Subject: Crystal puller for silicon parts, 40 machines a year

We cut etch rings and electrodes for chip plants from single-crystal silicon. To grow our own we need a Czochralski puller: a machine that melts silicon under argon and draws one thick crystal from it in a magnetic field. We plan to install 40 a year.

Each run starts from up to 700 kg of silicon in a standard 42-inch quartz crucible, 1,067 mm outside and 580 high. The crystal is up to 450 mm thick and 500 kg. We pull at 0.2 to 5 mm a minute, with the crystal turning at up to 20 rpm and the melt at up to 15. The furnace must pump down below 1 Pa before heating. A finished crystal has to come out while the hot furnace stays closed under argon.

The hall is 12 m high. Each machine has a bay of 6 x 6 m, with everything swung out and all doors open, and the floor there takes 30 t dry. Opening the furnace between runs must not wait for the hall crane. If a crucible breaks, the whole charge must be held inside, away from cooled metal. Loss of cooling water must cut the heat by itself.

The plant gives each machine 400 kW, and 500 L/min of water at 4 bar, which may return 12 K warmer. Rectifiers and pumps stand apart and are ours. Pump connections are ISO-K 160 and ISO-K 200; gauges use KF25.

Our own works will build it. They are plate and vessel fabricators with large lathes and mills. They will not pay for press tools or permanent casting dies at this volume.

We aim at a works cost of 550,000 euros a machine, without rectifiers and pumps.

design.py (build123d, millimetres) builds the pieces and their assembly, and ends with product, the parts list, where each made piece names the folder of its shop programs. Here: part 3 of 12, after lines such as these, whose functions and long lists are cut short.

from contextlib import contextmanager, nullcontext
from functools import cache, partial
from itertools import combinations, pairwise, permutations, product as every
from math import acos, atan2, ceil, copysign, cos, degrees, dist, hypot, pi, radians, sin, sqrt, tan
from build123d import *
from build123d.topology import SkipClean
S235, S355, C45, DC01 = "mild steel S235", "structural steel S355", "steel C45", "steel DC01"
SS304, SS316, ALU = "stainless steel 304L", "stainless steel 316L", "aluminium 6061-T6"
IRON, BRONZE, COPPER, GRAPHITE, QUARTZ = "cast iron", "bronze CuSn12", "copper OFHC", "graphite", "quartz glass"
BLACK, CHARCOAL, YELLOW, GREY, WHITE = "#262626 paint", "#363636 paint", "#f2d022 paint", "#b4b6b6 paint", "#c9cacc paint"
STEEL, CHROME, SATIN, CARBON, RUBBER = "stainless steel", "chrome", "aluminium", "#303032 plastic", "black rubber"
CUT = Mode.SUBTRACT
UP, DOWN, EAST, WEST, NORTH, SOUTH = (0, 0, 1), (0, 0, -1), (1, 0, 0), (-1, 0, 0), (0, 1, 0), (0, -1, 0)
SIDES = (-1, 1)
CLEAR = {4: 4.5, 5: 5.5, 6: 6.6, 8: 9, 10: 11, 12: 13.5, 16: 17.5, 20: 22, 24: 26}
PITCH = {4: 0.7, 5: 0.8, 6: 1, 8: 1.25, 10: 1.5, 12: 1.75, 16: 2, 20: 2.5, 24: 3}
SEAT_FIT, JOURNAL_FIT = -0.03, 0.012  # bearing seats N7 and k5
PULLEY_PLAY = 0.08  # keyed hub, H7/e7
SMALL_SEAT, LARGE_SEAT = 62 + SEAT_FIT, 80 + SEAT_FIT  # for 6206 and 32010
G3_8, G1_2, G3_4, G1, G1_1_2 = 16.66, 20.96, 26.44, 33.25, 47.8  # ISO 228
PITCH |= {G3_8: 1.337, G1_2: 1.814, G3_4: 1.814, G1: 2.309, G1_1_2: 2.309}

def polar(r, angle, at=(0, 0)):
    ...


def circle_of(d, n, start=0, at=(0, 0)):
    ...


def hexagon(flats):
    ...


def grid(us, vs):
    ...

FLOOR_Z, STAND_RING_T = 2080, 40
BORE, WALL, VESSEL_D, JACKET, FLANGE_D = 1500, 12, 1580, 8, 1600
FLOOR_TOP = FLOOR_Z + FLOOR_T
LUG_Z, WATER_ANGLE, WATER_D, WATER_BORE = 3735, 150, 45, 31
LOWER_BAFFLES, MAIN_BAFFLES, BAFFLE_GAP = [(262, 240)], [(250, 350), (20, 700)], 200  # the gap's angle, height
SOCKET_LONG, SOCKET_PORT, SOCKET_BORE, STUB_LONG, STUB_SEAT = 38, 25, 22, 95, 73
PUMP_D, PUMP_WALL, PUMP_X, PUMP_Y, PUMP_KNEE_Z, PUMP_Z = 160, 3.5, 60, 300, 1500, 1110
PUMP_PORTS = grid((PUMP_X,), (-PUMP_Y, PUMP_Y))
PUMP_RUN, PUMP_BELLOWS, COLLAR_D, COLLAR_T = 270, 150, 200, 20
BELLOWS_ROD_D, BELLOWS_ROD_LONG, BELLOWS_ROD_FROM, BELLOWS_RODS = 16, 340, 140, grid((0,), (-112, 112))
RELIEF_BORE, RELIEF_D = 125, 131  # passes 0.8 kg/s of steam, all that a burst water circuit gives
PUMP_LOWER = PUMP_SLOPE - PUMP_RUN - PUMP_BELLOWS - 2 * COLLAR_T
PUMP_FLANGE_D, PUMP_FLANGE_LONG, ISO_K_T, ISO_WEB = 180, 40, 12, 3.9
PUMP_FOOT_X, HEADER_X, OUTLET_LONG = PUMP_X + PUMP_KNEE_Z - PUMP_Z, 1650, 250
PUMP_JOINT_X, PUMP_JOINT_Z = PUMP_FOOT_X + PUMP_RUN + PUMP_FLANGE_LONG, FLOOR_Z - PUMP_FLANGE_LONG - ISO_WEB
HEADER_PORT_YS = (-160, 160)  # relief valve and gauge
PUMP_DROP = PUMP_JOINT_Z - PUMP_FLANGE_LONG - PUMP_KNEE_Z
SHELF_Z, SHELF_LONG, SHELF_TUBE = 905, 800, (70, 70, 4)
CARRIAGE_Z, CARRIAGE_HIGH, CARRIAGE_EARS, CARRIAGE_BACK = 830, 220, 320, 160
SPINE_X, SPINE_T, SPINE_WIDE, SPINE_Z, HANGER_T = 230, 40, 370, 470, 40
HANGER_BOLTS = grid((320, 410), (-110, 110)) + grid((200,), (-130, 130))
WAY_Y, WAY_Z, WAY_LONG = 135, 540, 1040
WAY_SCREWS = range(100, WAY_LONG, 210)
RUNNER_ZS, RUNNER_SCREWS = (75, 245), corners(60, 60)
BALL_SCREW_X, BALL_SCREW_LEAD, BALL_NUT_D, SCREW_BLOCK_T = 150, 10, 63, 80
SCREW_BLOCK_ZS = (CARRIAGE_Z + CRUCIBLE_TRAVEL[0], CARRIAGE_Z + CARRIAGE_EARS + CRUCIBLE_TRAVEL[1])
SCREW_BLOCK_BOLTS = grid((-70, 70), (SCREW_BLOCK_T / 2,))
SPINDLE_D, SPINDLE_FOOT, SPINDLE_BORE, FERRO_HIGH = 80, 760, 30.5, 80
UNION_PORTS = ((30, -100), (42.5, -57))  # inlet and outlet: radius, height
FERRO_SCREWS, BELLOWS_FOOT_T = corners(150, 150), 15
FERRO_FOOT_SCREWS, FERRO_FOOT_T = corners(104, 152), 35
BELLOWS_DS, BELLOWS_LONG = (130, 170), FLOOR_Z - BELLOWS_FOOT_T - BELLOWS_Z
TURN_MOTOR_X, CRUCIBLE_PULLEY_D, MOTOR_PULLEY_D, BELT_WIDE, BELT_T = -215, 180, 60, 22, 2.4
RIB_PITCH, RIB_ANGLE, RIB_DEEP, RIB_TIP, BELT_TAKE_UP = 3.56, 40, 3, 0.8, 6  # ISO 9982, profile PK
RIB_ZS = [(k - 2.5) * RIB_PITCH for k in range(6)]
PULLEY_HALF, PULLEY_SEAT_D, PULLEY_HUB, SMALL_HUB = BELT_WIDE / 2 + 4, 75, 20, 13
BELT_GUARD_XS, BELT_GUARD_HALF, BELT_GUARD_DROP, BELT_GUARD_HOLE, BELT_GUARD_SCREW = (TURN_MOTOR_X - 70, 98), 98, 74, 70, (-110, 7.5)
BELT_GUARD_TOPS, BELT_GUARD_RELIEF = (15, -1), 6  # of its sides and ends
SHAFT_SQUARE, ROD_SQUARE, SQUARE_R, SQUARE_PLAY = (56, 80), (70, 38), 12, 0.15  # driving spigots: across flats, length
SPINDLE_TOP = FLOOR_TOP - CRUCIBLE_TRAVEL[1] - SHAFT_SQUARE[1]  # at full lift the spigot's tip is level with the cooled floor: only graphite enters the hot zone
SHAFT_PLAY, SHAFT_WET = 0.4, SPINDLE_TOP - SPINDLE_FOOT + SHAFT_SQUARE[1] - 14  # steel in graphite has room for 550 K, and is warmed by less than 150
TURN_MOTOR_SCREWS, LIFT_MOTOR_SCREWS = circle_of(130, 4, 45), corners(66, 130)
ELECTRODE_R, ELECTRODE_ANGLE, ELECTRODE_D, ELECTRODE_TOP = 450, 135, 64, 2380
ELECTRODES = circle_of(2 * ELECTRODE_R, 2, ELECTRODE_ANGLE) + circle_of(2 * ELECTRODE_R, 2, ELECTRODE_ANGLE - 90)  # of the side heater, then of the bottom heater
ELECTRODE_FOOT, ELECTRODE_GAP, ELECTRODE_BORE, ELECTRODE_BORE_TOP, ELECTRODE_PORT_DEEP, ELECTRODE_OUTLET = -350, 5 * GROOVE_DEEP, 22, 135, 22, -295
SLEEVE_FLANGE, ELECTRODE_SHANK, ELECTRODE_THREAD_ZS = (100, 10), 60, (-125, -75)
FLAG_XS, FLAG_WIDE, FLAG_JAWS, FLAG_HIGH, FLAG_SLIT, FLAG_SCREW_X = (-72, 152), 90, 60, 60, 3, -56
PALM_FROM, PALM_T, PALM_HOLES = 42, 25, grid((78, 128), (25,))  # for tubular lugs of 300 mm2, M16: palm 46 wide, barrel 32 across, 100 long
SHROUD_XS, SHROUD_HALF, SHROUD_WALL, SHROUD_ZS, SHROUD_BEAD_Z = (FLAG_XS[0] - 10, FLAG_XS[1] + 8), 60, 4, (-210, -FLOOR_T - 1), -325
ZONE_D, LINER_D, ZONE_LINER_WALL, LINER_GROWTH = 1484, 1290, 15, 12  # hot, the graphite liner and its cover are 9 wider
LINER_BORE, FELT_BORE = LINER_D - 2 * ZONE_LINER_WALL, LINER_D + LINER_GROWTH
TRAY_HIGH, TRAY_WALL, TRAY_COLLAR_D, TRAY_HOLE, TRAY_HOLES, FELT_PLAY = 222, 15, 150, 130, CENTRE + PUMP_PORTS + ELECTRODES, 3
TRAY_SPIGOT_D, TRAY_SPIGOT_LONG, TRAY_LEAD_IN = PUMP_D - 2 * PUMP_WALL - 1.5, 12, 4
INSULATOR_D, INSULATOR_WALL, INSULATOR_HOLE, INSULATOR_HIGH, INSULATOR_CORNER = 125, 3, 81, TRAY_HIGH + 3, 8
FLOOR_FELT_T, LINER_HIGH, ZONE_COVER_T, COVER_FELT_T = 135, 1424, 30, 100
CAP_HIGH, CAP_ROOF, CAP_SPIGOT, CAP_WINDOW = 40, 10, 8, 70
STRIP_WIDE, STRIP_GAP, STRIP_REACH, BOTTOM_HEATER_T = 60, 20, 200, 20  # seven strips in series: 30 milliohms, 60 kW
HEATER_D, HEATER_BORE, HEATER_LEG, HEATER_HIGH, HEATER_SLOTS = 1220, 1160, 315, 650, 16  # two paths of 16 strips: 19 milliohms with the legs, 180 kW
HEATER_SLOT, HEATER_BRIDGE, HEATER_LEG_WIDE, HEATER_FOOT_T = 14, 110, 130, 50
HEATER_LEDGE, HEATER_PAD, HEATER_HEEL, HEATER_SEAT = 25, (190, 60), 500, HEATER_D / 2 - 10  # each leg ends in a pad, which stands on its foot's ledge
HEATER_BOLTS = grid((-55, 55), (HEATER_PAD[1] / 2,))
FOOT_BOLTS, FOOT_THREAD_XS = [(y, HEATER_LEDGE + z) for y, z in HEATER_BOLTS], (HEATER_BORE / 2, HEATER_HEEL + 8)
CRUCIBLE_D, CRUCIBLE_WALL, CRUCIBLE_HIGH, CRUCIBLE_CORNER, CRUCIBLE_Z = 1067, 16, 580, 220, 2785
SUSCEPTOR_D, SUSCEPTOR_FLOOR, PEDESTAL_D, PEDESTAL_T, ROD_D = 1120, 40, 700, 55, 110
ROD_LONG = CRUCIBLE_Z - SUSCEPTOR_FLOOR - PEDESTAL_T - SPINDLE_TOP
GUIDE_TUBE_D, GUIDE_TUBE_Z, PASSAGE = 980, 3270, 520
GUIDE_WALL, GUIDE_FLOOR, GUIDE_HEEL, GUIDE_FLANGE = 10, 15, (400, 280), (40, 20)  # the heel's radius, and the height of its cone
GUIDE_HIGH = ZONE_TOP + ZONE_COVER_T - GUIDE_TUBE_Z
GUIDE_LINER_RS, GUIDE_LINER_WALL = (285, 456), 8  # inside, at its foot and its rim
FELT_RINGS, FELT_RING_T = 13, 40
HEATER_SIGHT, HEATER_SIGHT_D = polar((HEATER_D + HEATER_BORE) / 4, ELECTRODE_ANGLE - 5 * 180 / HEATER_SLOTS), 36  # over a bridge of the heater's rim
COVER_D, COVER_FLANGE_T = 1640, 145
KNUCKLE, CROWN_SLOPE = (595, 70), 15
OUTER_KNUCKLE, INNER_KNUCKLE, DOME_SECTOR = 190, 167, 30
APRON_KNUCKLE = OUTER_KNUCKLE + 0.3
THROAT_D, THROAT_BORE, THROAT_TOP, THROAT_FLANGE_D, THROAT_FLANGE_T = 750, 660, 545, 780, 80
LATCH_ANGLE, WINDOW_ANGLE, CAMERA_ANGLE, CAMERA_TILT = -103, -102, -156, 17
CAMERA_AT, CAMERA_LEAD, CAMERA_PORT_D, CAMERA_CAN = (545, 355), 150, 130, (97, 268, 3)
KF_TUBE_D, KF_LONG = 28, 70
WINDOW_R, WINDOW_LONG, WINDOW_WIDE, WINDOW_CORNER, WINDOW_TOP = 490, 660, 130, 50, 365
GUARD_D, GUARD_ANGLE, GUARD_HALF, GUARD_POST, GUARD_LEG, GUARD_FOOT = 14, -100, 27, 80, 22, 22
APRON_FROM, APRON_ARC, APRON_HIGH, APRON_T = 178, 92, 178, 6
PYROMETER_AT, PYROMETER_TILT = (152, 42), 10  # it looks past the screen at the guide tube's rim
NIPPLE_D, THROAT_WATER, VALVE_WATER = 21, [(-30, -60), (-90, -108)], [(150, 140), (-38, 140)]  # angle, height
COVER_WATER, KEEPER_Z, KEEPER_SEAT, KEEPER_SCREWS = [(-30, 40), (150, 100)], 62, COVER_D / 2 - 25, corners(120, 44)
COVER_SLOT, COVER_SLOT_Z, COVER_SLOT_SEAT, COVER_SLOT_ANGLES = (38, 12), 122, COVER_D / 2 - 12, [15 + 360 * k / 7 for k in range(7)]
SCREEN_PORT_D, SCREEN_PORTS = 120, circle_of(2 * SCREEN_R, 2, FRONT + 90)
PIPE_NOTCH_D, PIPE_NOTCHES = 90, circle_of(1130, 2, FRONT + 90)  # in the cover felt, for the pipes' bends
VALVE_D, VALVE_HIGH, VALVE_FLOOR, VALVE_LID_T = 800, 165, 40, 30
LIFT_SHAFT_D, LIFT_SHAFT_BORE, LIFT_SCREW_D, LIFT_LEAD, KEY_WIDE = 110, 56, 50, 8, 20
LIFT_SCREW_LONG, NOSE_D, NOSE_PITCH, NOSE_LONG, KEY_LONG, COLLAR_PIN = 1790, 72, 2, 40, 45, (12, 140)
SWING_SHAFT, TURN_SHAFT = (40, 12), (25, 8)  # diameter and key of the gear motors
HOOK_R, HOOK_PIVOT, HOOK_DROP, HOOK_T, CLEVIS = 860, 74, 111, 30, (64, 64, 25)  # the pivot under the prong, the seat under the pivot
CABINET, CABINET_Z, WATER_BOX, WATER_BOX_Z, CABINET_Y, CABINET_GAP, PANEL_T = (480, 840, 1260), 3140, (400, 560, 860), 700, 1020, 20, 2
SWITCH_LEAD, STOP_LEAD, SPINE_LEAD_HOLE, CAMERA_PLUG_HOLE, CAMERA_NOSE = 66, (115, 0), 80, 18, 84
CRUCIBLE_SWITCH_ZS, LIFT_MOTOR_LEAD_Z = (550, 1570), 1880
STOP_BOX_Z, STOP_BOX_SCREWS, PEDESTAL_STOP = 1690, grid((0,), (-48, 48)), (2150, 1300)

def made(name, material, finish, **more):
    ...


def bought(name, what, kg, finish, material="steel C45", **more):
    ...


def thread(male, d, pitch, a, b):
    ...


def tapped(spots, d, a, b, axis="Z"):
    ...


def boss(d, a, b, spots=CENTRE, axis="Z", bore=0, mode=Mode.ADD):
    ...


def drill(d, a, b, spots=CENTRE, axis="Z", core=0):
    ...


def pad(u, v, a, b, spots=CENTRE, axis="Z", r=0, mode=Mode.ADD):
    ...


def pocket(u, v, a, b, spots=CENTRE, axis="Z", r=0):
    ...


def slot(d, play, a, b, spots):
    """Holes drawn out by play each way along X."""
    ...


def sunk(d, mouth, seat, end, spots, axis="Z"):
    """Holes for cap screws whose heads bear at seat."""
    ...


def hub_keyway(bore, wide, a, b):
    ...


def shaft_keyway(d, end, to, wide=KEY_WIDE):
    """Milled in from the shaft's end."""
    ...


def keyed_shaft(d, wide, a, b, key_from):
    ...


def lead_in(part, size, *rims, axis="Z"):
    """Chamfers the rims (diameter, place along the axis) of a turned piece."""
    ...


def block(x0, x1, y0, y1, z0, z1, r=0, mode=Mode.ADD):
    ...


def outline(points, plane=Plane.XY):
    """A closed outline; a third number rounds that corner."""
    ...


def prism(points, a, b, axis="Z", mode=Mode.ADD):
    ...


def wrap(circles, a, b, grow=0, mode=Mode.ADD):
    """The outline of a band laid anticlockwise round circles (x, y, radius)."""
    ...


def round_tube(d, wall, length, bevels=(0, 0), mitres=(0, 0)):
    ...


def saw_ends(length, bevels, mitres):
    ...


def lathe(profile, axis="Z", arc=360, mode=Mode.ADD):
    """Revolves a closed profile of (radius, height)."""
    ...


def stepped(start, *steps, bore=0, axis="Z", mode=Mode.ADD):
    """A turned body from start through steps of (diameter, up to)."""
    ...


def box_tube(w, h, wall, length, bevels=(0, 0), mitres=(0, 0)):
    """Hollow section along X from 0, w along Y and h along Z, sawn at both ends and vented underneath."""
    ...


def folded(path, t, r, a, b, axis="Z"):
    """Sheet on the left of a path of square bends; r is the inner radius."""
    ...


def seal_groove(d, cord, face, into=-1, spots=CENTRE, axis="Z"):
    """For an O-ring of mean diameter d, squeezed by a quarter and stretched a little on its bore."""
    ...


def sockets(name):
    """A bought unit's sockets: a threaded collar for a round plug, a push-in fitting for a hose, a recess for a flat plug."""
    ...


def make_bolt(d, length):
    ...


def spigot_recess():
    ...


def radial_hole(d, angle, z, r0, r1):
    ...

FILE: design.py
def baffle(outside, bore, gap):
    """Leads the water round the jacket, to its gap on +X."""
    boss(outside - 3, 0, 5, bore=bore)
    block(0, outside, -gap / 2, gap / 2, 0, 5, mode=CUT)


@made("Jacket baffle", SS304, STEEL)
def make_jacket_baffle():
    with BuildPart() as p:
        baffle(VESSEL_D - 2 * JACKET, BORE + 2 * WALL, BAFFLE_GAP)
    return p.part


@made("Water socket", SS304, STEEL)
def make_water_socket():
    """Its port looks down, so that the hose stays inside the magnet's bore."""
    with BuildPart() as p:
        boss(WATER_D, -JACKET, SOCKET_LONG, axis="X")
        drill(SOCKET_BORE, -JACKET, SOCKET_PORT, axis="X")
        drill(G1_2, -WATER_D / 2, 4, [(SOCKET_PORT, 0)])
    return p.part


@made("Water stub", SS304, CHROME)
def make_water_stub():
    with BuildPart() as p:
        stepped(-JACKET, (WATER_D, 55), (60, STUB_LONG), bore=WATER_BORE, axis="X")
        drill(G1, STUB_SEAT, STUB_LONG, axis="X")
    return p.part


@made("Body lug", SS304, STEEL)
def make_body_lug():
    """The hook's lip goes into the groove in its underside."""
    with BuildPart() as p:
        block(VESSEL_D / 2 - 5, HOOK_R + 10, -40, 40, 0, 50, r=3)
        block(HOOK_R - 38, HOOK_R - 10, -40, 40, 0, 14, mode=CUT)
        drill(VESSEL_D, 0, 50)
    return p.part


# --- Pump lines


def iso_k_flange(d, bore):
    """The bore centres the ring; the claws grip in the groove in its back."""
    boss(d, -ISO_K_T, 0, bore=bore)
    drill(d - 5, -ISO_K_T, 2 - ISO_K_T, core=d - 15)


@made("Pump flange", SS304, CHROME)
def make_pump_flange():
    with BuildPart() as p:
        iso_k_flange(PUMP_FLANGE_D, PUMP_D - 2 * PUMP_WALL)  # ISO-K 160
        boss(PUMP_D, -PUMP_FLANGE_LONG, -ISO_K_T, bore=PUMP_D - 2 * PUMP_WALL)
    return p.part


@bought("Centring ring", "ISO160 centring ring with FKM O-ring", 0.08, SATIN, ALU)
def make_centring_ring():
    with BuildPart() as p:
        stepped(-2, (152.7, 0), (172, ISO_WEB), (152.7, ISO_WEB + 2), bore=148)
    return p.part


@made("Pump downpipe", SS304, CHROME)
def make_pump_downpipe():
    with BuildPart() as p:
        round_tube(PUMP_D, PUMP_WALL, PUMP_DROP, (0, -22.5))
    return p.part


@made("Pump collar", SS304, CHROME)
def make_pump_collar():
    with BuildPart() as p:
        boss(COLLAR_D, 0, COLLAR_T, axis="X")
        pad(40, 2 * BELLOWS_RODS[1][1] + 32, 0, COLLAR_T, axis="X", r=12)
        blend_ears(p, COLLAR_D, 8)
        drill(PUMP_D - 2 * PUMP_WALL, 0, COLLAR_T, axis="X")
        drill(BELLOWS_ROD_D + 0.03, 0, COLLAR_T, BELLOWS_RODS, "X")
    return p.part


BELLOWS_ROD_THREAD = thread(True, BELLOWS_ROD_D, PITCH[BELLOWS_ROD_D], (0, 0, 0), (180, 0, 0))


@made("Bellows rod", SS304, CHROME, threads=[BELLOWS_ROD_THREAD])
def make_bellows_rod():
    """Welded into one collar, it holds the other off by a nut: a pair takes the 2.2 kN with which the air would crush the bellows."""
    with BuildPart() as p:
        boss(BELLOWS_ROD_D, 0, BELLOWS_ROD_LONG, axis="X")
    return p.part


@made("Pump bellows", SS316, STEEL)
def make_pump_bellows():
    with BuildPart() as p:
        boss(180, 0, PUMP_BELLOWS, bore=156)
    return p.part


@made("Pump lower slope", SS304, CHROME)
def make_pump_lower_slope():
    with BuildPart() as p:
        round_tube(PUMP_D, PUMP_WALL, PUMP_LOWER, (0, -22.5))
    return p.part


@made("Pump run", SS304, CHROME)
def make_pump_run():
    with BuildPart() as p:
        round_tube(PUMP_D, PUMP_WALL, PUMP_RUN, (22.5, 0))
    return p.part


@made("Header leg", SS304, CHROME)
def make_header_leg():
    with BuildPart() as p:
        round_tube(PUMP_D, PUMP_WALL, HEADER_X - PUMP_JOINT_X - ISO_WEB - PUMP_FLANGE_LONG, mitres=(0, -45))
    return p.part


@made("Header", SS304, CHROME)
def make_header():
    with BuildPart() as p:
        round_tube(PUMP_D, PUMP_WALL, 2 * PUMP_Y, mitres=(45, -45))
        prism([(PUMP_Y, 0), (PUMP_Y - PUMP_D, -PUMP_D), (PUMP_Y + PUMP_D, -PUMP_D)], -PUMP_D, PUMP_D, mode=CUT)
        for d, y in zip((RELIEF_BORE, KF_TUBE_D), HEADER_PORT_YS):
            drill(d, 0, PUMP_D, [(PUMP_Y + y, 0)])
    return p.part


@bought("Relief valve", "vacuum-tight relief plate valve DN125 with saddle stub for welding, opens at 0.05 bar over the air", 4.5, STEEL, SS304)
def make_relief_valve():
    with BuildPart() as p:
        stepped(40, (RELIEF_D, 110), (170, 180))
        drill(PUMP_D, -RELIEF_D, RELIEF_D, axis="Y")
        stepped(40, (RELIEF_BORE, 118), mode=CUT)
        for axis in "XY":
            pocket(90, 36, -90, 90, [(0, 152)], axis, 6)
    return p.part


@made("Pump outlet", SS304, CHROME)
def make_pump_outlet():
    with BuildPart() as p:
        round_tube(PUMP_D, PUMP_WALL, OUTLET_LONG - PUMP_FLANGE_LONG, mitres=(45, 0))
        saw_ends(OUTLET_LONG, (0, 0), (-45, 0))
    return p.part


@made("Shelf arm", S235, BLACK)
def make_shelf_arm():
    with BuildPart() as p:
        box_tube(*SHELF_TUBE, SHELF_LONG)
    return p.part


@made("Pipe saddle", S235, BLACK)
def make_pipe_saddle():
    low = SHELF_Z + SHELF_TUBE[1] / 2 - PUMP_Z
    with BuildPart() as p:
        block(-10, 10, -55, 55, low, -60)
        drill(PUMP_D, -10, 10, axis="X")
    return p.part


# --- Crucible drive


@made("Drive hanger", S235, BLACK)
def make_drive_hanger():
    with BuildPart() as p:
        block(175, 450, -SPINE_WIDE / 2, SPINE_WIDE / 2, -HANGER_T, 0, r=10)
        sunk(16, -HANGER_T, -24, 0, HANGER_BOLTS)
    return p.part

@made("Drive spine", S235, BLACK)
def make_drive_spine():
    with BuildPart() as p:
        block(0, SPINE_T, -SPINE_WIDE / 2, SPINE_WIDE / 2, 0, FLOOR_Z - HANGER_T - SPINE_Z)
        drill(12, 0, 28, grid((-WAY_Y, WAY_Y), [WAY_Z - SPINE_Z + z for z in WAY_SCREWS]), "X")
        sunk(16, SPINE_T, 24, 0, [(y, z + s * v - SPINE_Z) for s, z in zip(SIDES, SCREW_BLOCK_ZS) for y, v in SCREW_BLOCK_BOLTS], "X")
        drill(SPINE_LEAD_HOLE, 0, SPINE_T, [(0, LIFT_MOTOR_LEAD_Z - SPINE_Z)], "X")
        drill(6, SPINE_WIDE / 2 - 14, SPINE_WIDE / 2, [(10, z - SPINE_Z) for z in CRUCIBLE_SWITCH_ZS], "Y")
        drill(6, SPINE_WIDE / 2 - 14, SPINE_WIDE / 2, [(SPINE_T / 2, STOP_BOX_Z + v - SPINE_Z) for _, v in STOP_BOX_SCREWS], "Y")
    return p.part


@made("Drive rib", S235, BLACK)
def make_drive_rib():
    high = FLOOR_Z - HANGER_T - SPINE_Z
    with BuildPart() as p:
        prism([(0, 0), (120, 0), (170, high), (0, high)], -10, 10, "Y")
    return p.part


WAY_SET = "linear guide size 45, rail with two blocks"


@bought("Crucible rail", WAY_SET, 11, STEEL)
def make_crucible_rail():
    with BuildPart() as p:
        prism([(0, -22.5), (0, 22.5), (-14, 22.5), (-20, 17), (-26, 22.5), (-38, 22.5), (-38, -22.5), (-26, -22.5), (-20, -17), (-14, -22.5)], 0, WAY_LONG)
        drill(14, -38, 0, grid((0,), WAY_SCREWS), "X")
        drill(20, -38, -21, grid((0,), WAY_SCREWS), "X")
    return p.part


@bought("Crucible runner", WAY_SET, 3.2, STEEL, threads=tapped(RUNNER_SCREWS, 10, -70, -52, "X"))
def make_crucible_runner():
    with BuildPart() as p:
        block(-70, -10, -43, 43, -70, 70)
        prism([(0, -22.55), (0, 22.55), (-14, 22.55), (-20, 17.05), (-26, 22.55), (-38.05, 22.55), (-38.05, -22.55), (-26, -22.55), (-20, -17.05), (-14, -22.55)], -70, 70, mode=CUT)
        drill(10, -70, -52, RUNNER_SCREWS, "X")
    return p.part


NUT_SCREWS = circle_of(78, 4, 45)


CARRIAGE_XS, CARRIAGE_HALF, CARRIAGE_TAB, CARRIAGE_EAR = (-92, 205), 88, (TURN_MOTOR_X - 70, 15), (45, 180)


@made("Crucible carriage", ALU, SATIN)
def make_crucible_carriage():
    seat, (ear_t, ear_y), (tab_x, tab_t) = 125 + SEAT_FIT, CARRIAGE_EAR, CARRIAGE_TAB
    with BuildPart() as p:
        block(*CARRIAGE_XS, -CARRIAGE_HALF, CARRIAGE_HALF, 0, CARRIAGE_HIGH)
        block(tab_x, CARRIAGE_XS[0], -BELT_GUARD_HALF, BELT_GUARD_HALF, 0, tab_t)
        for s in SIDES:
            drill(6, s * BELT_GUARD_HALF, s * (BELT_GUARD_HALF - 20), [BELT_GUARD_SCREW], "Y")
            block(CARRIAGE_BACK - ear_t, CARRIAGE_BACK, s * 70, s * ear_y, 0, CARRIAGE_EARS)
        stepped(0, (seat, 22), (112, CARRIAGE_HIGH - 22), (seat, CARRIAGE_HIGH), mode=CUT)
        drill(BALL_NUT_D, 0, CARRIAGE_HIGH, [(BALL_SCREW_X, 0)])
        drill(8, CARRIAGE_HIGH - 28, CARRIAGE_HIGH, [(BALL_SCREW_X + u, v) for u, v in NUT_SCREWS])
        drill(10, CARRIAGE_HIGH - 32, CARRIAGE_HIGH, FERRO_FOOT_SCREWS)
        drill(CLEAR[10], CARRIAGE_BACK - ear_t, CARRIAGE_BACK, [(y + u, z + v) for y, z in grid((-WAY_Y, WAY_Y), RUNNER_ZS) for u, v in RUNNER_SCREWS], "X")
        motor_slots(TURN_MOTOR_X, tab_t)
    return p.part


def motor_slots(x, t):
    """The gear motor slides in them to tension its belt."""
    slot(80.4, BELT_TAKE_UP, 0, t, [(x, 0)])
    slot(CLEAR[8], BELT_TAKE_UP, 0, t, [(x + u, v) for u, v in TURN_MOTOR_SCREWS])


@made("Screw block", S235, BLACK)
def make_screw_block():
    """Takes the roller bearing that carries the screw, or the ball bearing that steadies its top."""
    back = SPINE_X - BALL_SCREW_X
    with BuildPart() as p:
        block(-52, back, -90, 90, 0, SCREW_BLOCK_T)
        stepped(0, (LARGE_SEAT, 32), (68, 35), (54, 40), (SMALL_SEAT, SCREW_BLOCK_T), mode=CUT)
        drill(16, back - 35, back, SCREW_BLOCK_BOLTS, "X")
        drill(8, SCREW_BLOCK_T - 28, SCREW_BLOCK_T, LIFT_MOTOR_SCREWS)
    return p.part


BALL_SET = "ball screw 40 x 10 with flanged nut"


@bought("Crucible screw", BALL_SET, 11, STEEL)
def make_crucible_screw():
    span = SCREW_BLOCK_ZS[1] - SCREW_BLOCK_ZS[0]
    with BuildPart() as p:
        stepped(-33, (50 + JOURNAL_FIT, -12), (62, -2), (40, span), (39, span + 40), (30 + JOURNAL_FIT, span + 70), (24, span + 125))
    return p.part


@bought("Crucible nut", BALL_SET, 1.6, STEEL)
def make_crucible_nut():
    with BuildPart() as p:
        stepped(-80, (BALL_NUT_D - 0.04, 0), (93, 14), bore=40.1)
        drill(CLEAR[8], 0, 14, NUT_SCREWS)
    return p.part


CRUCIBLE_LIFT_MOTOR = "servo gear motor 750 W with brake, planetary 100:1, clamp hub output"


@bought("Crucible lift motor", CRUCIBLE_LIFT_MOTOR, 8, CHARCOAL)
def make_crucible_lift_motor():
    with BuildPart() as p:
        pad(90, 150, 0, 12, r=8)
        boss(90, 12, 140)
        pad(80, 80, 140, 320, r=10)
        drill(CLEAR[8], 0, 12, LIFT_MOTOR_SCREWS)
        drill(44.1, 0, 70)
        sockets("Crucible lift motor")
    return p.part


@bought("Crucible lift hub", CRUCIBLE_LIFT_MOTOR, 0.6, STEEL)
def make_crucible_lift_hub():
    with BuildPart() as p:
        boss(44, 2, 70, bore=24)
    return p.part


TURN_MOTOR = "servo gear motor 1 kW, planetary 25:1"


@bought("Turn motor", TURN_MOTOR, 12, CHARCOAL, threads=tapped(TURN_MOTOR_SCREWS, 8, 0, -24))
def make_turn_motor():
    with BuildPart() as p:
        stepped(-95, (115, 0), (79.96, 4))
        pad(115, 115, -26, 0, r=10)
        pad(115, 115, -150, -95, r=10)
        pad(100, 100, -320, -150, r=18)
        drill(8, -24, 0, TURN_MOTOR_SCREWS)
        drill(25.1, -60, 4)
        sockets("Turn motor")
    return p.part


@bought("Turn motor shaft", TURN_MOTOR, 0.45, STEEL)
def make_turn_motor_shaft():
    with BuildPart() as p:
        keyed_shaft(*TURN_SHAFT, -60, 62, 18)
    return p.part


def vee(r, at, floor, deep, angle):
    """A groove's section in a rim of radius r, as (radius, height) from below."""
    return [(r - depth, at + s * (floor / 2 + (deep - depth) * tan(radians(angle / 2)))) for s, depth in ((-1, 0), (-1, deep), (1, deep), (1, 0))]


def ribbed_pulley(d, bore):
    grooves = [corner for z in RIB_ZS for corner in vee(d / 2, z, RIB_TIP, RIB_DEEP, RIB_ANGLE)]
    lathe([(bore / 2, -PULLEY_HALF), (d / 2, -PULLEY_HALF), *grooves, (d / 2, PULLEY_HALF), (bore / 2, PULLEY_HALF)])


def keyed_hub(part, d, bore, wide, face, long, through):
    """A hub under a wheel's face, with a keyway and a set screw over the key."""
    boss(d, face - long, face, bore=bore)
    lead_in(part, 1, (bore, face - long), (bore, through))
    hub_keyway(bore, wide, face - long, through)
    drill(6, 0, d / 2, [(0, face - long / 2)], "X")


@made("Motor pulley", C45, "blackened steel")
def make_motor_pulley():
    with BuildPart() as p:
        ribbed_pulley(MOTOR_PULLEY_D, TURN_SHAFT[0])
        keyed_hub(p, 50, *TURN_SHAFT, -PULLEY_HALF, SMALL_HUB, PULLEY_HALF)
    return p.part


@made("Belt guard", DC01, BLACK)
def make_belt_guard():
    """A folded tray under the carriage, round the belt and both pulleys."""
    (x0, x1), half, floor = BELT_GUARD_XS, BELT_GUARD_HALF + PANEL_T, -BELT_GUARD_DROP
    (top, end), relief = BELT_GUARD_TOPS, BELT_GUARD_RELIEF
    with BuildPart() as p:
        folded([(-half, top), (-half, floor), (half, floor), (half, top)], PANEL_T, PANEL_T, x0 + relief, x1 - relief, "X")
        folded([(x0, end), (x0, floor), (x1, floor), (x1, end)], PANEL_T, PANEL_T, relief - half, half - relief, "Y")
        drill(BELT_GUARD_HOLE, floor, 0)
        drill(CLEAR[6], -half, half, [BELT_GUARD_SCREW], "Y")
    return p.part


@made("Crucible pulley", C45, "blackened steel")
def make_crucible_pulley():
    with BuildPart() as p:
        ribbed_pulley(CRUCIBLE_PULLEY_D, PULLEY_SEAT_D)
        keyed_hub(p, 110, PULLEY_SEAT_D, KEY_WIDE, -PULLEY_HALF, PULLEY_HUB, PULLEY_HALF)
    return p.part


def belt(d, centres):
    wheels = [(0, 0, d / 2), (centres, 0, MOTOR_PULLEY_D / 2)]
    wrap(wheels, -BELT_WIDE / 2, BELT_WIDE / 2, BELT_T)  # its ribs
    wrap(wheels, -BELT_WIDE / 2, BELT_WIDE / 2, mode=CUT)


@bought("Crucible belt", "ribbed belt 6PK 825", 0.09, RUBBER, "rubber CR")
def make_crucible_belt():
    with BuildPart() as p:
        belt(CRUCIBLE_PULLEY_D, -TURN_MOTOR_X)
    return p.part


UNION_THREAD = thread(False, G1, PITCH[G1], (0, 0, 0), (0, 0, 32))


def square_spigot(flats, long, foot):
    """Centres and drives the graphite above it; a cone on its corners leads in."""
    pad(flats, flats, foot, foot + long, r=SQUARE_R)
    lathe([(flats / 2 + 1, foot + long), (flats, foot + long), (flats, foot + long + 1 - flats / 2)], mode=CUT)


def square_socket(flats, long, play=SQUARE_PLAY):
    pocket(flats + play, flats + play, 0, long + 2, r=SQUARE_R - 1)


@made("Crucible shaft", SS316, CHROME, threads=[UNION_THREAD])
def make_crucible_shaft():
    """The water runs up into the tip of the spigot."""
    seat, top, journal = CARRIAGE_Z - SPINDLE_FOOT, SPINDLE_TOP - SPINDLE_FOOT, SPINDLE_D + JOURNAL_FIT
    with BuildPart() as p:
        stepped(0, (PULLEY_SEAT_D - PULLEY_PLAY, seat - 15), (journal, seat + CARRIAGE_HIGH), (92, seat + CARRIAGE_HIGH + 12), (SPINDLE_D, top))
        lead_in(p, 1.5, (PULLEY_SEAT_D, 0), (journal, seat - 15), (SPINDLE_D, top))
        square_spigot(*SHAFT_SQUARE, top)
        stepped(0, (G1, 32), (SPINDLE_BORE, SHAFT_WET), mode=CUT)
        shaft_keyway(PULLEY_SEAT_D, 0, KEY_LONG + 5)
    return p.part


@bought("Crucible seal", "ferrofluid vacuum seal, hollow shaft 80, water cooled", 10, STEEL, SS304, threads=tapped(FERRO_SCREWS, 10, FERRO_HIGH, FERRO_HIGH - 26))
def make_crucible_seal():
    with BuildPart() as p:
        pad(176, 176, 0, FERRO_HIGH, r=12)
        stepped(0, (118, 14), (SPINDLE_D + 0.2, FERRO_HIGH), mode=CUT)
        drill(10, FERRO_HIGH - 26, FERRO_HIGH, FERRO_SCREWS)
        sunk(10, FERRO_HIGH, FERRO_FOOT_T, 0, FERRO_FOOT_SCREWS)
    return p.part


@made("Bellows foot", SS316, STEEL)
def make_bellows_foot():
    """Each end of the bellows stands on one."""
    with BuildPart() as p:
        pad(176, 176, -BELLOWS_FOOT_T, 0, r=12)
        drill(BELLOWS_DS[0], -BELLOWS_FOOT_T, 0)
        drill(CLEAR[10], -BELLOWS_FOOT_T, 0, FERRO_SCREWS)
        seal_groove(150, 5, -BELLOWS_FOOT_T, 1)
    return p.part


@made("Crucible bellows", SS316, STEEL)
def make_crucible_bellows():
    with BuildPart() as p:
        boss(BELLOWS_DS[1], 0, BELLOWS_LONG, bore=BELLOWS_DS[0])
    return p.part


WATER_UNION = "rotary union for water, two passages, G1, with siphon pipe"


@bought("Water union", WATER_UNION, 3, STEEL, SS304)
def make_water_union():
    with BuildPart() as p:
        stepped(-120, (60, -85), (85, -8))
        stepped(-112, (24, -70), (40.1, -65), (52, -49), (40.1, -45), (62, -25), (40.1, -8), mode=CUT)
        drill(14, 0, 45, [(0, z) for _, z in UNION_PORTS], "Y")
    return p.part


@bought("Water union rotor", WATER_UNION, 1.2, STEEL, SS304, threads=[thread(True, G1, PITCH[G1], (0, 0, 0), (0, 0, 22))])
def make_water_union_rotor():
    siphon = SHAFT_WET - 15
    with BuildPart() as p:
        stepped(-70, (40, -44.95), (61.9, -25.05), (40, 0), (G1, 22), (18, siphon), bore=16)
        drill(26, -65, 22, core=18)
        drill(12, 10, 20, [(0, UNION_PORTS[1][1])], "Y")
    return p.part


# --- Hot zone
FELT = "ceramic fibre board"
FELT_STOCK = "rigid graphite felt, purified to under 20 ppm ash, for 2000 C in vacuum; no alumino-silicate board may be used"


ELECTRODE_THREAD = thread(True, ELECTRODE_D, 2, *((0, 0, z) for z in ELECTRODE_THREAD_ZS))
ELECTRODE_NUT_THREAD = thread(False, ELECTRODE_D, 2, (0, 0, 0), (0, 0, -30))


@made("Electrode", COPPER, "copper", threads=[ELECTRODE_THREAD, thread(False, 24, 3, (0, 0, 230), (0, 0, 160))])
def make_electrode():
    """Water goes up the inlet's dip tube, down round it, and out at the side; no seam faces the vacuum."""
    top = ELECTRODE_TOP - FLOOR_TOP
    with BuildPart() as p:
        stepped(ELECTRODE_FOOT, (ELECTRODE_SHANK - 0.03, ELECTRODE_THREAD_ZS[0]), (ELECTRODE_D, ELECTRODE_GAP), (116, 28), (80, top))
        lead_in(p, 1.5, (ELECTRODE_SHANK, ELECTRODE_FOOT))
        drill(G3_4, ELECTRODE_FOOT, ELECTRODE_FOOT + ELECTRODE_PORT_DEEP)
        drill(ELECTRODE_BORE, ELECTRODE_FOOT, ELECTRODE_BORE_TOP)
        drill(G3_8, 0, ELECTRODE_D / 2, [(0, ELECTRODE_OUTLET)], "X")
        drill(24, top - 70, top)
        drill(ELECTRODE_D, SHROUD_BEAD_Z, SHROUD_BEAD_Z + 6, core=ELECTRODE_SHANK - 2)
    return p.part


@made("Electrode sleeve", "PTFE", "white plastic")
def make_electrode_sleeve():
    with BuildPart() as p:
        stepped(-31, (79.8, 0), (SLEEVE_FLANGE[0] - 0.2, SLEEVE_FLANGE[1]), bore=ELECTRODE_D + 0.2)
    return p.part


@made("Heater terminal", COPPER, "silver")
def make_heater_terminal():
    """A slit flag, clamped on the electrode's shank. The rectifier's four lugs, 750 A each, hang back to back on its upright palm."""
    (x0, x1), screw = FLAG_XS, [(FLAG_SCREW_X, FLAG_HIGH / 2)]
    half = [(x0, FLAG_JAWS / 2, 4), (-40, FLAG_JAWS / 2, 11), (-25, FLAG_WIDE / 2, 11), (PALM_FROM, FLAG_WIDE / 2, 20), (PALM_FROM, PALM_T / 2, 11), (x1, PALM_T / 2, 2)]
    with BuildPart() as p:
        prism([(x, -y, r) for x, y, r in half] + half[::-1], 0, FLAG_HIGH)
        drill(ELECTRODE_SHANK, 0, FLAG_HIGH)
        drill(CLEAR[16], -PALM_T, PALM_T, PALM_HOLES, "Y")
        drill(CLEAR[12], 0, FLAG_JAWS, screw, "Y")
        drill(12, 0, -FLAG_JAWS, screw, "Y")
        block(x0, 0, -FLAG_SLIT / 2, FLAG_SLIT / 2, 0, FLAG_HIGH, mode=CUT)
    return p.part


@made("Electrode nut", "brass C360", "brass", threads=[ELECTRODE_NUT_THREAD])
def make_electrode_nut():
    with BuildPart() as p:
        prism(hexagon(90), -30, 0)
        drill(ELECTRODE_D, -30, 0)
    return p.part


SHROUD_NECK = ELECTRODE_SHANK + 2 * SHROUD_WALL


@made("Terminal shroud", "cast polyurethane", "black plastic")
def make_terminal_shroud():
    """Covers the live nut, flag and shank. The lugs pass up through its open skirt and are bolted on; it then slides up the cables
    until its slit neck snaps into a groove of the shank. The skirt ends 90 under the barrels, beyond a finger's reach."""
    (x0, x1), (floor, top), half, t = SHROUD_XS, SHROUD_ZS, SHROUD_HALF, SHROUD_WALL
    with BuildPart() as p:
        block(x0, x1, -half, half, floor, top, r=10)
        block(x0 + t, x1 - t, t - half, half - t, floor + t, top, 10 - t, CUT)
        boss(SHROUD_NECK, ELECTRODE_FOOT, floor)
        r, z = ELECTRODE_SHANK / 2 + 0.2, SHROUD_BEAD_Z
        lathe([(0, ELECTRODE_FOOT), (r, ELECTRODE_FOOT), (r, z), (r - 0.9, z), (r - 0.9, z + 2), (r, z + 5), (r, top), (0, top)], mode=CUT)
        pocket(24, 2 * SHROUD_NECK, ELECTRODE_FOOT, floor - 15)
        block(PALM_FROM, x1, -half, half, ELECTRODE_FOOT, floor, r=10)
        block(PALM_FROM + t, x1 - t, t - half, half - t, ELECTRODE_FOOT, floor + t, 10 - t, CUT)
    return p.part


@made("Floor felt", FELT, CARBON, order_as=FELT_STOCK)
def make_floor_felt():
    """Lines the spill tray and keeps it cold; its rim carries the liner. Nine tenths of it are pores, which soak up a spill."""
    with BuildPart() as p:
        boss(ZONE_D - 2 * TRAY_WALL - FELT_PLAY, 0, TRAY_HIGH - TRAY_WALL)
        drill(LINER_BORE - 10, FLOOR_FELT_T, TRAY_HIGH)
        drill(TRAY_COLLAR_D + FELT_PLAY, 0, FLOOR_FELT_T, TRAY_HOLES)
    return p.part


@made("Spill tray", GRAPHITE, CARBON)
def make_spill_tray():
    """It lies on the cooled floor, outside the felt. Its collars are as high as its rim, so that it holds 318 litres.
    Two spigots in the pump ports keep it from shifting and turning."""
    with BuildPart() as p:
        boss(ZONE_D, 0, TRAY_HIGH)
        drill(ZONE_D - 2 * TRAY_WALL, TRAY_WALL, TRAY_HIGH)
        boss(TRAY_COLLAR_D, TRAY_WALL, TRAY_HIGH, TRAY_HOLES)
        boss(TRAY_SPIGOT_D, -TRAY_SPIGOT_LONG, 0, PUMP_PORTS)
        chamfer(p.edges().group_by(Axis.Z)[0], TRAY_LEAD_IN)
        drill(TRAY_HOLE, -TRAY_SPIGOT_LONG, TRAY_HIGH, TRAY_HOLES)
    return p.part


@made("Electrode insulator", QUARTZ, "clear")
def make_electrode_insulator():
    """Stands between the live electrode and the earthed tray; its shoulder keeps chips out of the gap under the collar."""
    r, hole, top, t, corner = INSULATOR_D / 2, INSULATOR_HOLE / 2, INSULATOR_HIGH, INSULATOR_WALL, INSULATOR_CORNER
    with BuildPart() as p:
        lathe([(r, 0), (r, top, corner), (hole, top), (hole, top - t, t - 0.1), (r - t, top - t, corner - t), (r - t, 0)])
    return p.part


@made("Exhaust cap", GRAPHITE, CARBON)
def make_exhaust_cap():
    """Keeps the heaters' radiation out of a pump port; the gas goes in between its four legs."""
    with BuildPart() as p:
        stepped(-CAP_SPIGOT, (TRAY_HOLE - 1, 0), (TRAY_COLLAR_D - 4, CAP_HIGH))
        drill(TRAY_HOLE - 18, -CAP_SPIGOT, CAP_HIGH - CAP_ROOF)
        for sides in permutations((CAP_WINDOW, 2 * TRAY_COLLAR_D)):
            pocket(*sides, -CAP_SPIGOT, CAP_HIGH - CAP_ROOF)
    return p.part


@made("Insulation cylinder", GRAPHITE, CARBON)
def make_insulation_cylinder():
    with BuildPart() as p:
        boss(LINER_D, 0, LINER_HIGH / 2, bore=LINER_BORE)
    return p.part


def heater_slots():
    """Each slot's angle, and the heights of its two ends' centres: open upward and downward in turn."""
    top, r = HEATER_LEG + HEATER_HIGH, HEATER_SLOT / 2
    ends = (HEATER_LEG + HEATER_BRIDGE + r, top + r), (HEATER_LEG - r, top - HEATER_BRIDGE - r)
    return [(180 * k / HEATER_SLOTS, *ends[k % 2]) for k in range(2 * HEATER_SLOTS)]


@made("Felt cylinder", FELT, CARBON, order_as=FELT_STOCK)
def make_felt_cylinder():
    with BuildPart() as p:
        boss(ZONE_D, 0, LINER_HIGH + ZONE_COVER_T, bore=FELT_BORE)
    return p.part


@made("Heater", GRAPHITE, CARBON)
def make_heater():
    with BuildPart() as p:
        boss(HEATER_D, 0, HEATER_LEG + HEATER_HIGH, bore=HEATER_BORE)
        for s in SIDES:
            for wide, low in ((HEATER_PAD[0], 0), (HEATER_LEG_WIDE, HEATER_PAD[1])):
                block(-HEATER_D, HEATER_D, s * wide / 2, s * HEATER_D, low, HEATER_LEG, mode=CUT)
            drill(52, s * HEATER_SEAT, s * HEATER_D, HEATER_BOLTS, "X")
        for angle, low, high in heater_slots():
            with BuildSketch(Plane((0, 0, (low + high) / 2), UP, (*polar(1, angle), 0))):
                SlotCenterToCenter(high - low, HEATER_SLOT)
        extrude(amount=HEATER_D, mode=CUT)
        drill(25, -HEATER_D, HEATER_D, HEATER_BOLTS, "X")
    return p.part


@made("Heater foot", GRAPHITE, CARBON, threads=tapped(FOOT_BOLTS, 24, *FOOT_THREAD_XS, "X"))
def make_heater_foot():
    """On the two ledges the heater's weight alone holds 115 Nm, and the four bolts 100 more; the cusp field tips it with 57."""
    wide, top = HEATER_PAD[0], HEATER_LEDGE + HEATER_PAD[1]
    half = [(ELECTRODE_R - 55, HEATER_LEG_WIDE / 2, 10), (HEATER_HEEL, wide / 2), (HEATER_D, wide / 2)]
    with BuildPart() as p:
        prism([(x, -y, *r) for x, y, *r in half] + half[::-1], 0, top)
        boss(HEATER_D, 0, top, mode=Mode.INTERSECT)
        drill(HEATER_D + 2, HEATER_LEDGE, top, core=HEATER_BORE)
        block(0, HEATER_HEEL, -wide, wide, HEATER_FOOT_T, top, mode=CUT)
        drill(25, 0, HEATER_FOOT_T, [(ELECTRODE_R, 0)])
        drill(24, *FOOT_THREAD_XS, FOOT_BOLTS, "X")
    return p.part


def meander():
    """The bottom heater's outline: a strip that winds from one electrode, round the rod, to the other."""
    (x, y), w, pitch, reach, nook = ELECTRODES[2], STRIP_WIDE / 2, STRIP_WIDE + STRIP_GAP, STRIP_REACH, STRIP_GAP / 2 - 2
    gap = lambda k, s: [(x - w - k * pitch - u, s * v, r) for u, v, r in ((0, reach, 15), (0, STRIP_WIDE - reach, nook), (STRIP_GAP, STRIP_WIDE - reach, nook), (STRIP_GAP, reach, 15))]
    turned = lambda points: [(-u, -v, r) for u, v, r in points]
    half = [(x + w, -reach, 15), (x + w, y + w + 5, 15), (x - w, y + w + 5, 15), *gap(0, 1)[1:], *gap(2, 1), *turned(gap(1, -1))[::-1]]
    return half + turned(half)


@made("Bottom heater", GRAPHITE, CARBON)
def make_bottom_heater():
    with BuildPart() as p:
        prism(meander(), 0, BOTTOM_HEATER_T)
        drill(TRAY_COLLAR_D, 0, BOTTOM_HEATER_T)
        drill(25, 0, BOTTOM_HEATER_T, ELECTRODES[2:])
    return p.part


HEATER_BOLT_THREAD = thread(True, 24, 3, (0, 0, -80), (0, 0, -10))


@made("Heater bolt", GRAPHITE, CARBON, threads=[HEATER_BOLT_THREAD])
def make_heater_bolt():
    return make_bolt(24, 80)


@made("Support rod", GRAPHITE, CARBON)
def make_support_rod():
    with BuildPart() as p:
        boss(ROD_D, 0, ROD_LONG)
        square_spigot(*ROD_SQUARE, ROD_LONG)
        square_socket(*SHAFT_SQUARE, SHAFT_PLAY)
    return p.part


@made("Crucible tray", GRAPHITE, CARBON)
def make_crucible_tray():
    with BuildPart() as p:
        lathe([(0, 0), (120, 0), (PEDESTAL_D / 2 + 25, 30), (PEDESTAL_D / 2 + 25, PEDESTAL_T + 15), (PEDESTAL_D / 2 + 0.2, PEDESTAL_T + 15), (PEDESTAL_D / 2 + 0.2, PEDESTAL_T), (0, PEDESTAL_T)])
        square_socket(*ROD_SQUARE)
    return p.part


@made("Susceptor half", GRAPHITE, CARBON)
def make_susceptor_half():
    r, top = SUSCEPTOR_D / 2, SUSCEPTOR_FLOOR + CRUCIBLE_HIGH - 30
    with BuildPart() as p:
        lathe([(0, 0), (PEDESTAL_D / 2, 0), (PEDESTAL_D / 2, 16), (r, 16, 190), (r, top), (CRUCIBLE_D / 2 + 0.5, top), (CRUCIBLE_D / 2 + 0.5, SUSCEPTOR_FLOOR, CRUCIBLE_CORNER), (0, SUSCEPTOR_FLOOR)], arc=180)
    return p.part


@bought("Crucible", "fused quartz crucible 42 inch", 85, "white plastic", QUARTZ)
def make_crucible():
    r, t = CRUCIBLE_D / 2, CRUCIBLE_WALL
    with BuildPart() as p:
        lathe([(0, 0), (r, 0, CRUCIBLE_CORNER), (r, CRUCIBLE_HIGH), (r - t, CRUCIBLE_HIGH), (r - t, t, CRUCIBLE_CORNER - t), (0, t)])
    return p.part


@made("Zone cover", GRAPHITE, CARBON)
def make_zone_cover():
    """It ends with the liner, inside the felt, and grows with it."""
    with BuildPart() as p:
        stepped(-10, (LINER_BORE - 3, 0), (LINER_D, ZONE_COVER_T), bore=GUIDE_TUBE_D + 3)
        drill(HEATER_SIGHT_D, -10, ZONE_COVER_T, [HEATER_SIGHT])
    return p.part


@made("Cover felt", FELT, CARBON, order_as=FELT_STOCK)
def make_cover_felt():
    with BuildPart() as p:
        boss(ZONE_D, 0, COVER_FELT_T, bore=GUIDE_TUBE_D + 2 * GUIDE_FLANGE[0] + LINER_GROWTH)
        drill(HEATER_SIGHT_D, 0, COVER_FELT_T, [HEATER_SIGHT])
        drill(PIPE_NOTCH_D, 0, COVER_FELT_T, PIPE_NOTCHES)
    return p.part


def guide_wall(inward, low, high):
    """The guide tube's heel and barrel, so far inside their outer face."""
    (heel, cone), r = GUIDE_HEEL, GUIDE_TUBE_D / 2
    return [(heel + (r - heel) * low / cone - inward, low), (r - inward, cone), (r - inward, high)]


def guide_cone(out, z):
    """A point that stands out from the inner face of the guide liner."""
    foot, rim = GUIDE_LINER_RS
    return (foot + out + (rim - foot) * (z - GUIDE_FLOOR) / (GUIDE_HIGH - GUIDE_FLOOR), z)


@made("Guide tube", GRAPHITE, CARBON)
def make_guide_tube():
    """The outer shell of the heat shield."""
    rim, top = GUIDE_TUBE_D / 2 + GUIDE_FLANGE[0], GUIDE_HIGH + GUIDE_FLANGE[1]
    with BuildPart() as p:
        lathe([(PASSAGE / 2, 0), *guide_wall(0, 0, GUIDE_HIGH), (rim, GUIDE_HIGH), (rim, top), *guide_wall(GUIDE_WALL, GUIDE_FLOOR, top)[::-1], (PASSAGE / 2, GUIDE_FLOOR)])
    return p.part


def felt_rings():
    """Each ring of the heat shield's core: its inner and outer radius, its foot and its top."""
    feet = range(GUIDE_FLOOR, GUIDE_FLOOR + FELT_RINGS * FELT_RING_T, FELT_RING_T)
    heel, cone = GUIDE_HEEL
    outer = lambda z: heel + (GUIDE_TUBE_D / 2 - heel) * min(z / cone, 1) - GUIDE_WALL - 1
    return [(round(guide_cone(GUIDE_LINER_WALL + 1, z + FELT_RING_T)[0]), round(outer(z)), z, z + FELT_RING_T) for z in feet]


@made("Guide felt", FELT, CARBON, order_as=FELT_STOCK)
def make_guide_felt():
    """The core of the heat shield, a bonded stack of rings, 90 thick over the melt."""
    inside, outside = ([(ring[side], z) for ring in felt_rings() for z in ring[2:]] for side in (0, 1))
    with BuildPart() as p:
        lathe(list(dict.fromkeys(outside + inside[::-1])))
    return p.part

@made("Guide liner", GRAPHITE, CARBON)
def make_guide_liner():
    """The inner shell of the heat shield; its lip centres it and shuts the felt in."""
    lip, under = GUIDE_TUBE_D / 2 - GUIDE_WALL - 1, GUIDE_HIGH - 12
    with BuildPart() as p:
        outside = [guide_cone(GUIDE_LINER_WALL, z) for z in (GUIDE_FLOOR, under)]
        lathe([guide_cone(0, GUIDE_FLOOR), *outside, (lip, under), (lip, GUIDE_HIGH), guide_cone(0, GUIDE_HIGH)])
    return p.part


# --- Cover


def crown_z(knuckle, r):
    """Height at radius r of the dome whose knuckle has that radius."""
    x, z = polar(knuckle, 90 - CROWN_SLOPE, KNUCKLE)
    return z + (x - r) * tan(radians(CROWN_SLOPE))


CAMERA = Rot(0, 0, CAMERA_ANGLE) * Pos(CAMERA_AT[0], 0, CAMERA_AT[1]) * Rot(0, CAMERA_TILT, 0)
WINDOW = Rot(0, 0, WINDOW_ANGLE) * Pos(WINDOW_R, 0, WINDOW_TOP)


def off_dome(angle, knuckle_angle, out=0):
    """A point standing out from the outer dome's knuckle."""
    r, z = polar(OUTER_KNUCKLE + out, knuckle_angle, KNUCKLE)
    return (*polar(r, angle), z)


def on_dome(angle, knuckle_angle, out=0):
    return Pos(off_dome(angle, knuckle_angle, out)) * Rot(0, 0, angle) * Rot(0, 90 - knuckle_angle, 0)


def dome_hole(d, place, depth):
    with BuildSketch(Plane(place)) as s:
        Circle(d / 2)
    extrude(s.sketch, amount=-depth, mode=CUT, clean=False)


PYROMETER = on_dome(*PYROMETER_AT) * Rot(0, -PYROMETER_TILT, 0) * Pos(0, 0, 25)
HEATER_PYROMETER = Pos(*HEATER_SIGHT, crown_z(OUTER_KNUCKLE, hypot(*HEATER_SIGHT)) + 25)  # looks plumb through the zone's cover at the heater
DOME_PORTS = [*((SCREEN_PORT_D, Pos(*at, WINDOW_TOP), 200) for at in SCREEN_PORTS), (CAMERA_PORT_D, CAMERA, 200), (KF_TUBE_D, PYROMETER, 80), (KF_TUBE_D, HEATER_PYROMETER, 80)]
GUARD_R, _, GUARD_Z = off_dome(0, 72, 65)
GUARD_SEATS = [(GUARD_D, on_dome(GUARD_ANGLE + s * GUARD_LEG, GUARD_FOOT, 10), 60) for s in SIDES]
GUARD_SEATS += [(GUARD_D, Pos(*polar(GUARD_R, GUARD_ANGLE + s * GUARD_HALF), GUARD_Z), GUARD_POST + 20) for s in SIDES]
APRON_PORT = (GUARD_D + 2, on_dome(GUARD_ANGLE - GUARD_LEG - APRON_FROM, GUARD_FOOT, 10), 60)
WINDOW_OUTLINE = [(*polar(v * WINDOW_LONG / 2, WINDOW_ANGLE + 90, polar(WINDOW_R + u * WINDOW_WIDE / 2, WINDOW_ANGLE)), WINDOW_CORNER) for u, v in ((-1, -1), (1, -1), (1, 1), (-1, 1))]
DOME_SEAM = [(r + u, z + v) for r, z in [polar(OUTER_KNUCKLE, 90 - CROWN_SLOPE, KNUCKLE)] for u, v in ((-12, 6), (-6, -1.5), (3, 2))]


def dome_face(knuckle, hole):
    """From the rim to the throat."""
    return [(KNUCKLE[0] + knuckle, 0), (KNUCKLE[0] + knuckle, crown_z(knuckle, KNUCKLE[0] + knuckle), knuckle), (hole / 2, crown_z(knuckle, hole / 2))]


def dome_section(knuckle, t, hole):
    return outline(dome_face(knuckle, hole) + dome_face(knuckle - t, hole)[::-1], Plane.XZ)


def dome(section, ports):
    """Revolved sector by sector, then pierced for its ports and the window."""
    with SkipClean():
        for angle in range(0, 360, DOME_SECTOR):
            revolve(Rot(0, 0, angle) * section, Axis.Z, DOME_SECTOR, clean=False)
        for port in ports:
            dome_hole(*port)
        extrude(outline(WINDOW_OUTLINE), WINDOW_TOP, UP, mode=CUT, clean=False)


@made("Cover flange", SS316, STEEL)
def make_cover_flange():
    with BuildPart() as p:
        lathe([(BORE / 2, 0), (COVER_D / 2, 0), (COVER_D / 2, COVER_FLANGE_T, 6), (BORE / 2, COVER_FLANGE_T)])
        spigot_recess()
        pocket(210, 105, KEEPER_SEAT, COVER_D / 2, [(0, KEEPER_Z)], "X", 10)
        drill(10, KEEPER_SEAT - 26, KEEPER_SEAT, [(u, KEEPER_Z + v) for u, v in KEEPER_SCREWS], "X")
        for angle in COVER_SLOT_ANGLES:
            with BuildSketch(Plane((*polar(COVER_SLOT_SEAT, angle), COVER_SLOT_Z), polar(1, angle + 90), polar(1, angle))):
                SlotOverall(*COVER_SLOT)
            extrude(amount=COVER_D / 2 - COVER_SLOT_SEAT, mode=CUT)
        for angle, z in COVER_WATER:
            radial_hole(WATER_D, angle - LATCH_ANGLE, z, COVER_D / 2 - 28, COVER_D / 2)
            radial_hole(30, angle - LATCH_ANGLE, z, BORE / 2 + WALL, COVER_D / 2)
            drill(14, z, COVER_FLANGE_T, [polar(770, angle - LATCH_ANGLE)])
    return p.part


@made("Cover keeper", SS304, CHROME)
def make_cover_keeper():
    with BuildPart() as p:
        pad(170, 85, 0, 15, axis="X", r=6)
        pad(50, 85, 15, 32, axis="X")
        drill(CLEAR[10], 0, 15, KEEPER_SCREWS, "X")
    return p.part


@made("Inner dome", SS316, STEEL)
def make_inner_dome():
    with BuildPart() as p:
        dome(dome_section(INNER_KNUCKLE, WALL, THROAT_BORE + 2 * WALL), DOME_PORTS)
    return p.part


@made("Outer dome", SS304, WHITE)
def make_outer_dome():
    with BuildPart() as p:
        dome(dome_section(OUTER_KNUCKLE, JACKET, THROAT_D) - outline(DOME_SEAM, Plane.XZ), DOME_PORTS + GUARD_SEATS)
    return p.part


@made("Dome apron", SS304, WHITE)
def make_dome_apron():
    sides = [[(KNUCKLE[0] + k, 0), (KNUCKLE[0] + k, KNUCKLE[1] + k, k), (KNUCKLE[0] - 1, KNUCKLE[1] + k)] for k in (APRON_KNUCKLE + APRON_T, APRON_KNUCKLE)]
    with BuildPart() as p:
        lathe(sides[0] + sides[1][::-1], arc=APRON_ARC)
        split(bisect_by=Plane.XY.offset(APRON_HIGH), keep=Keep.BOTTOM)
        dome_hole(*APRON_PORT)
    return p.part


@bought("Pyrometer", "pyrometer 24 V 2 W, 700 to 1800 C, with KF25 window and clamp", 0.4, CHARCOAL, ALU)
def make_pyrometer():
    with BuildPart() as p:
        stepped(-2, (26, 0), (40, 10), (56, 60), (16, 80))
        sockets("Pyrometer")
    return p.part


@bought("Hose nipple", "weld-on saddle nipple for 19 bore hose", 0.1, CHROME, SS304)
def make_hose_nipple():
    with BuildPart() as p:
        stepped(-2, (42, 4), (22, 14), (28, 24), (20, 45), bore=14, axis="X")
        drill(VALVE_D, -25, 25, [(-VALVE_D / 2, 0)])
        boss(NIPPLE_D, -5, 1, axis="X", bore=14)
    return p.part
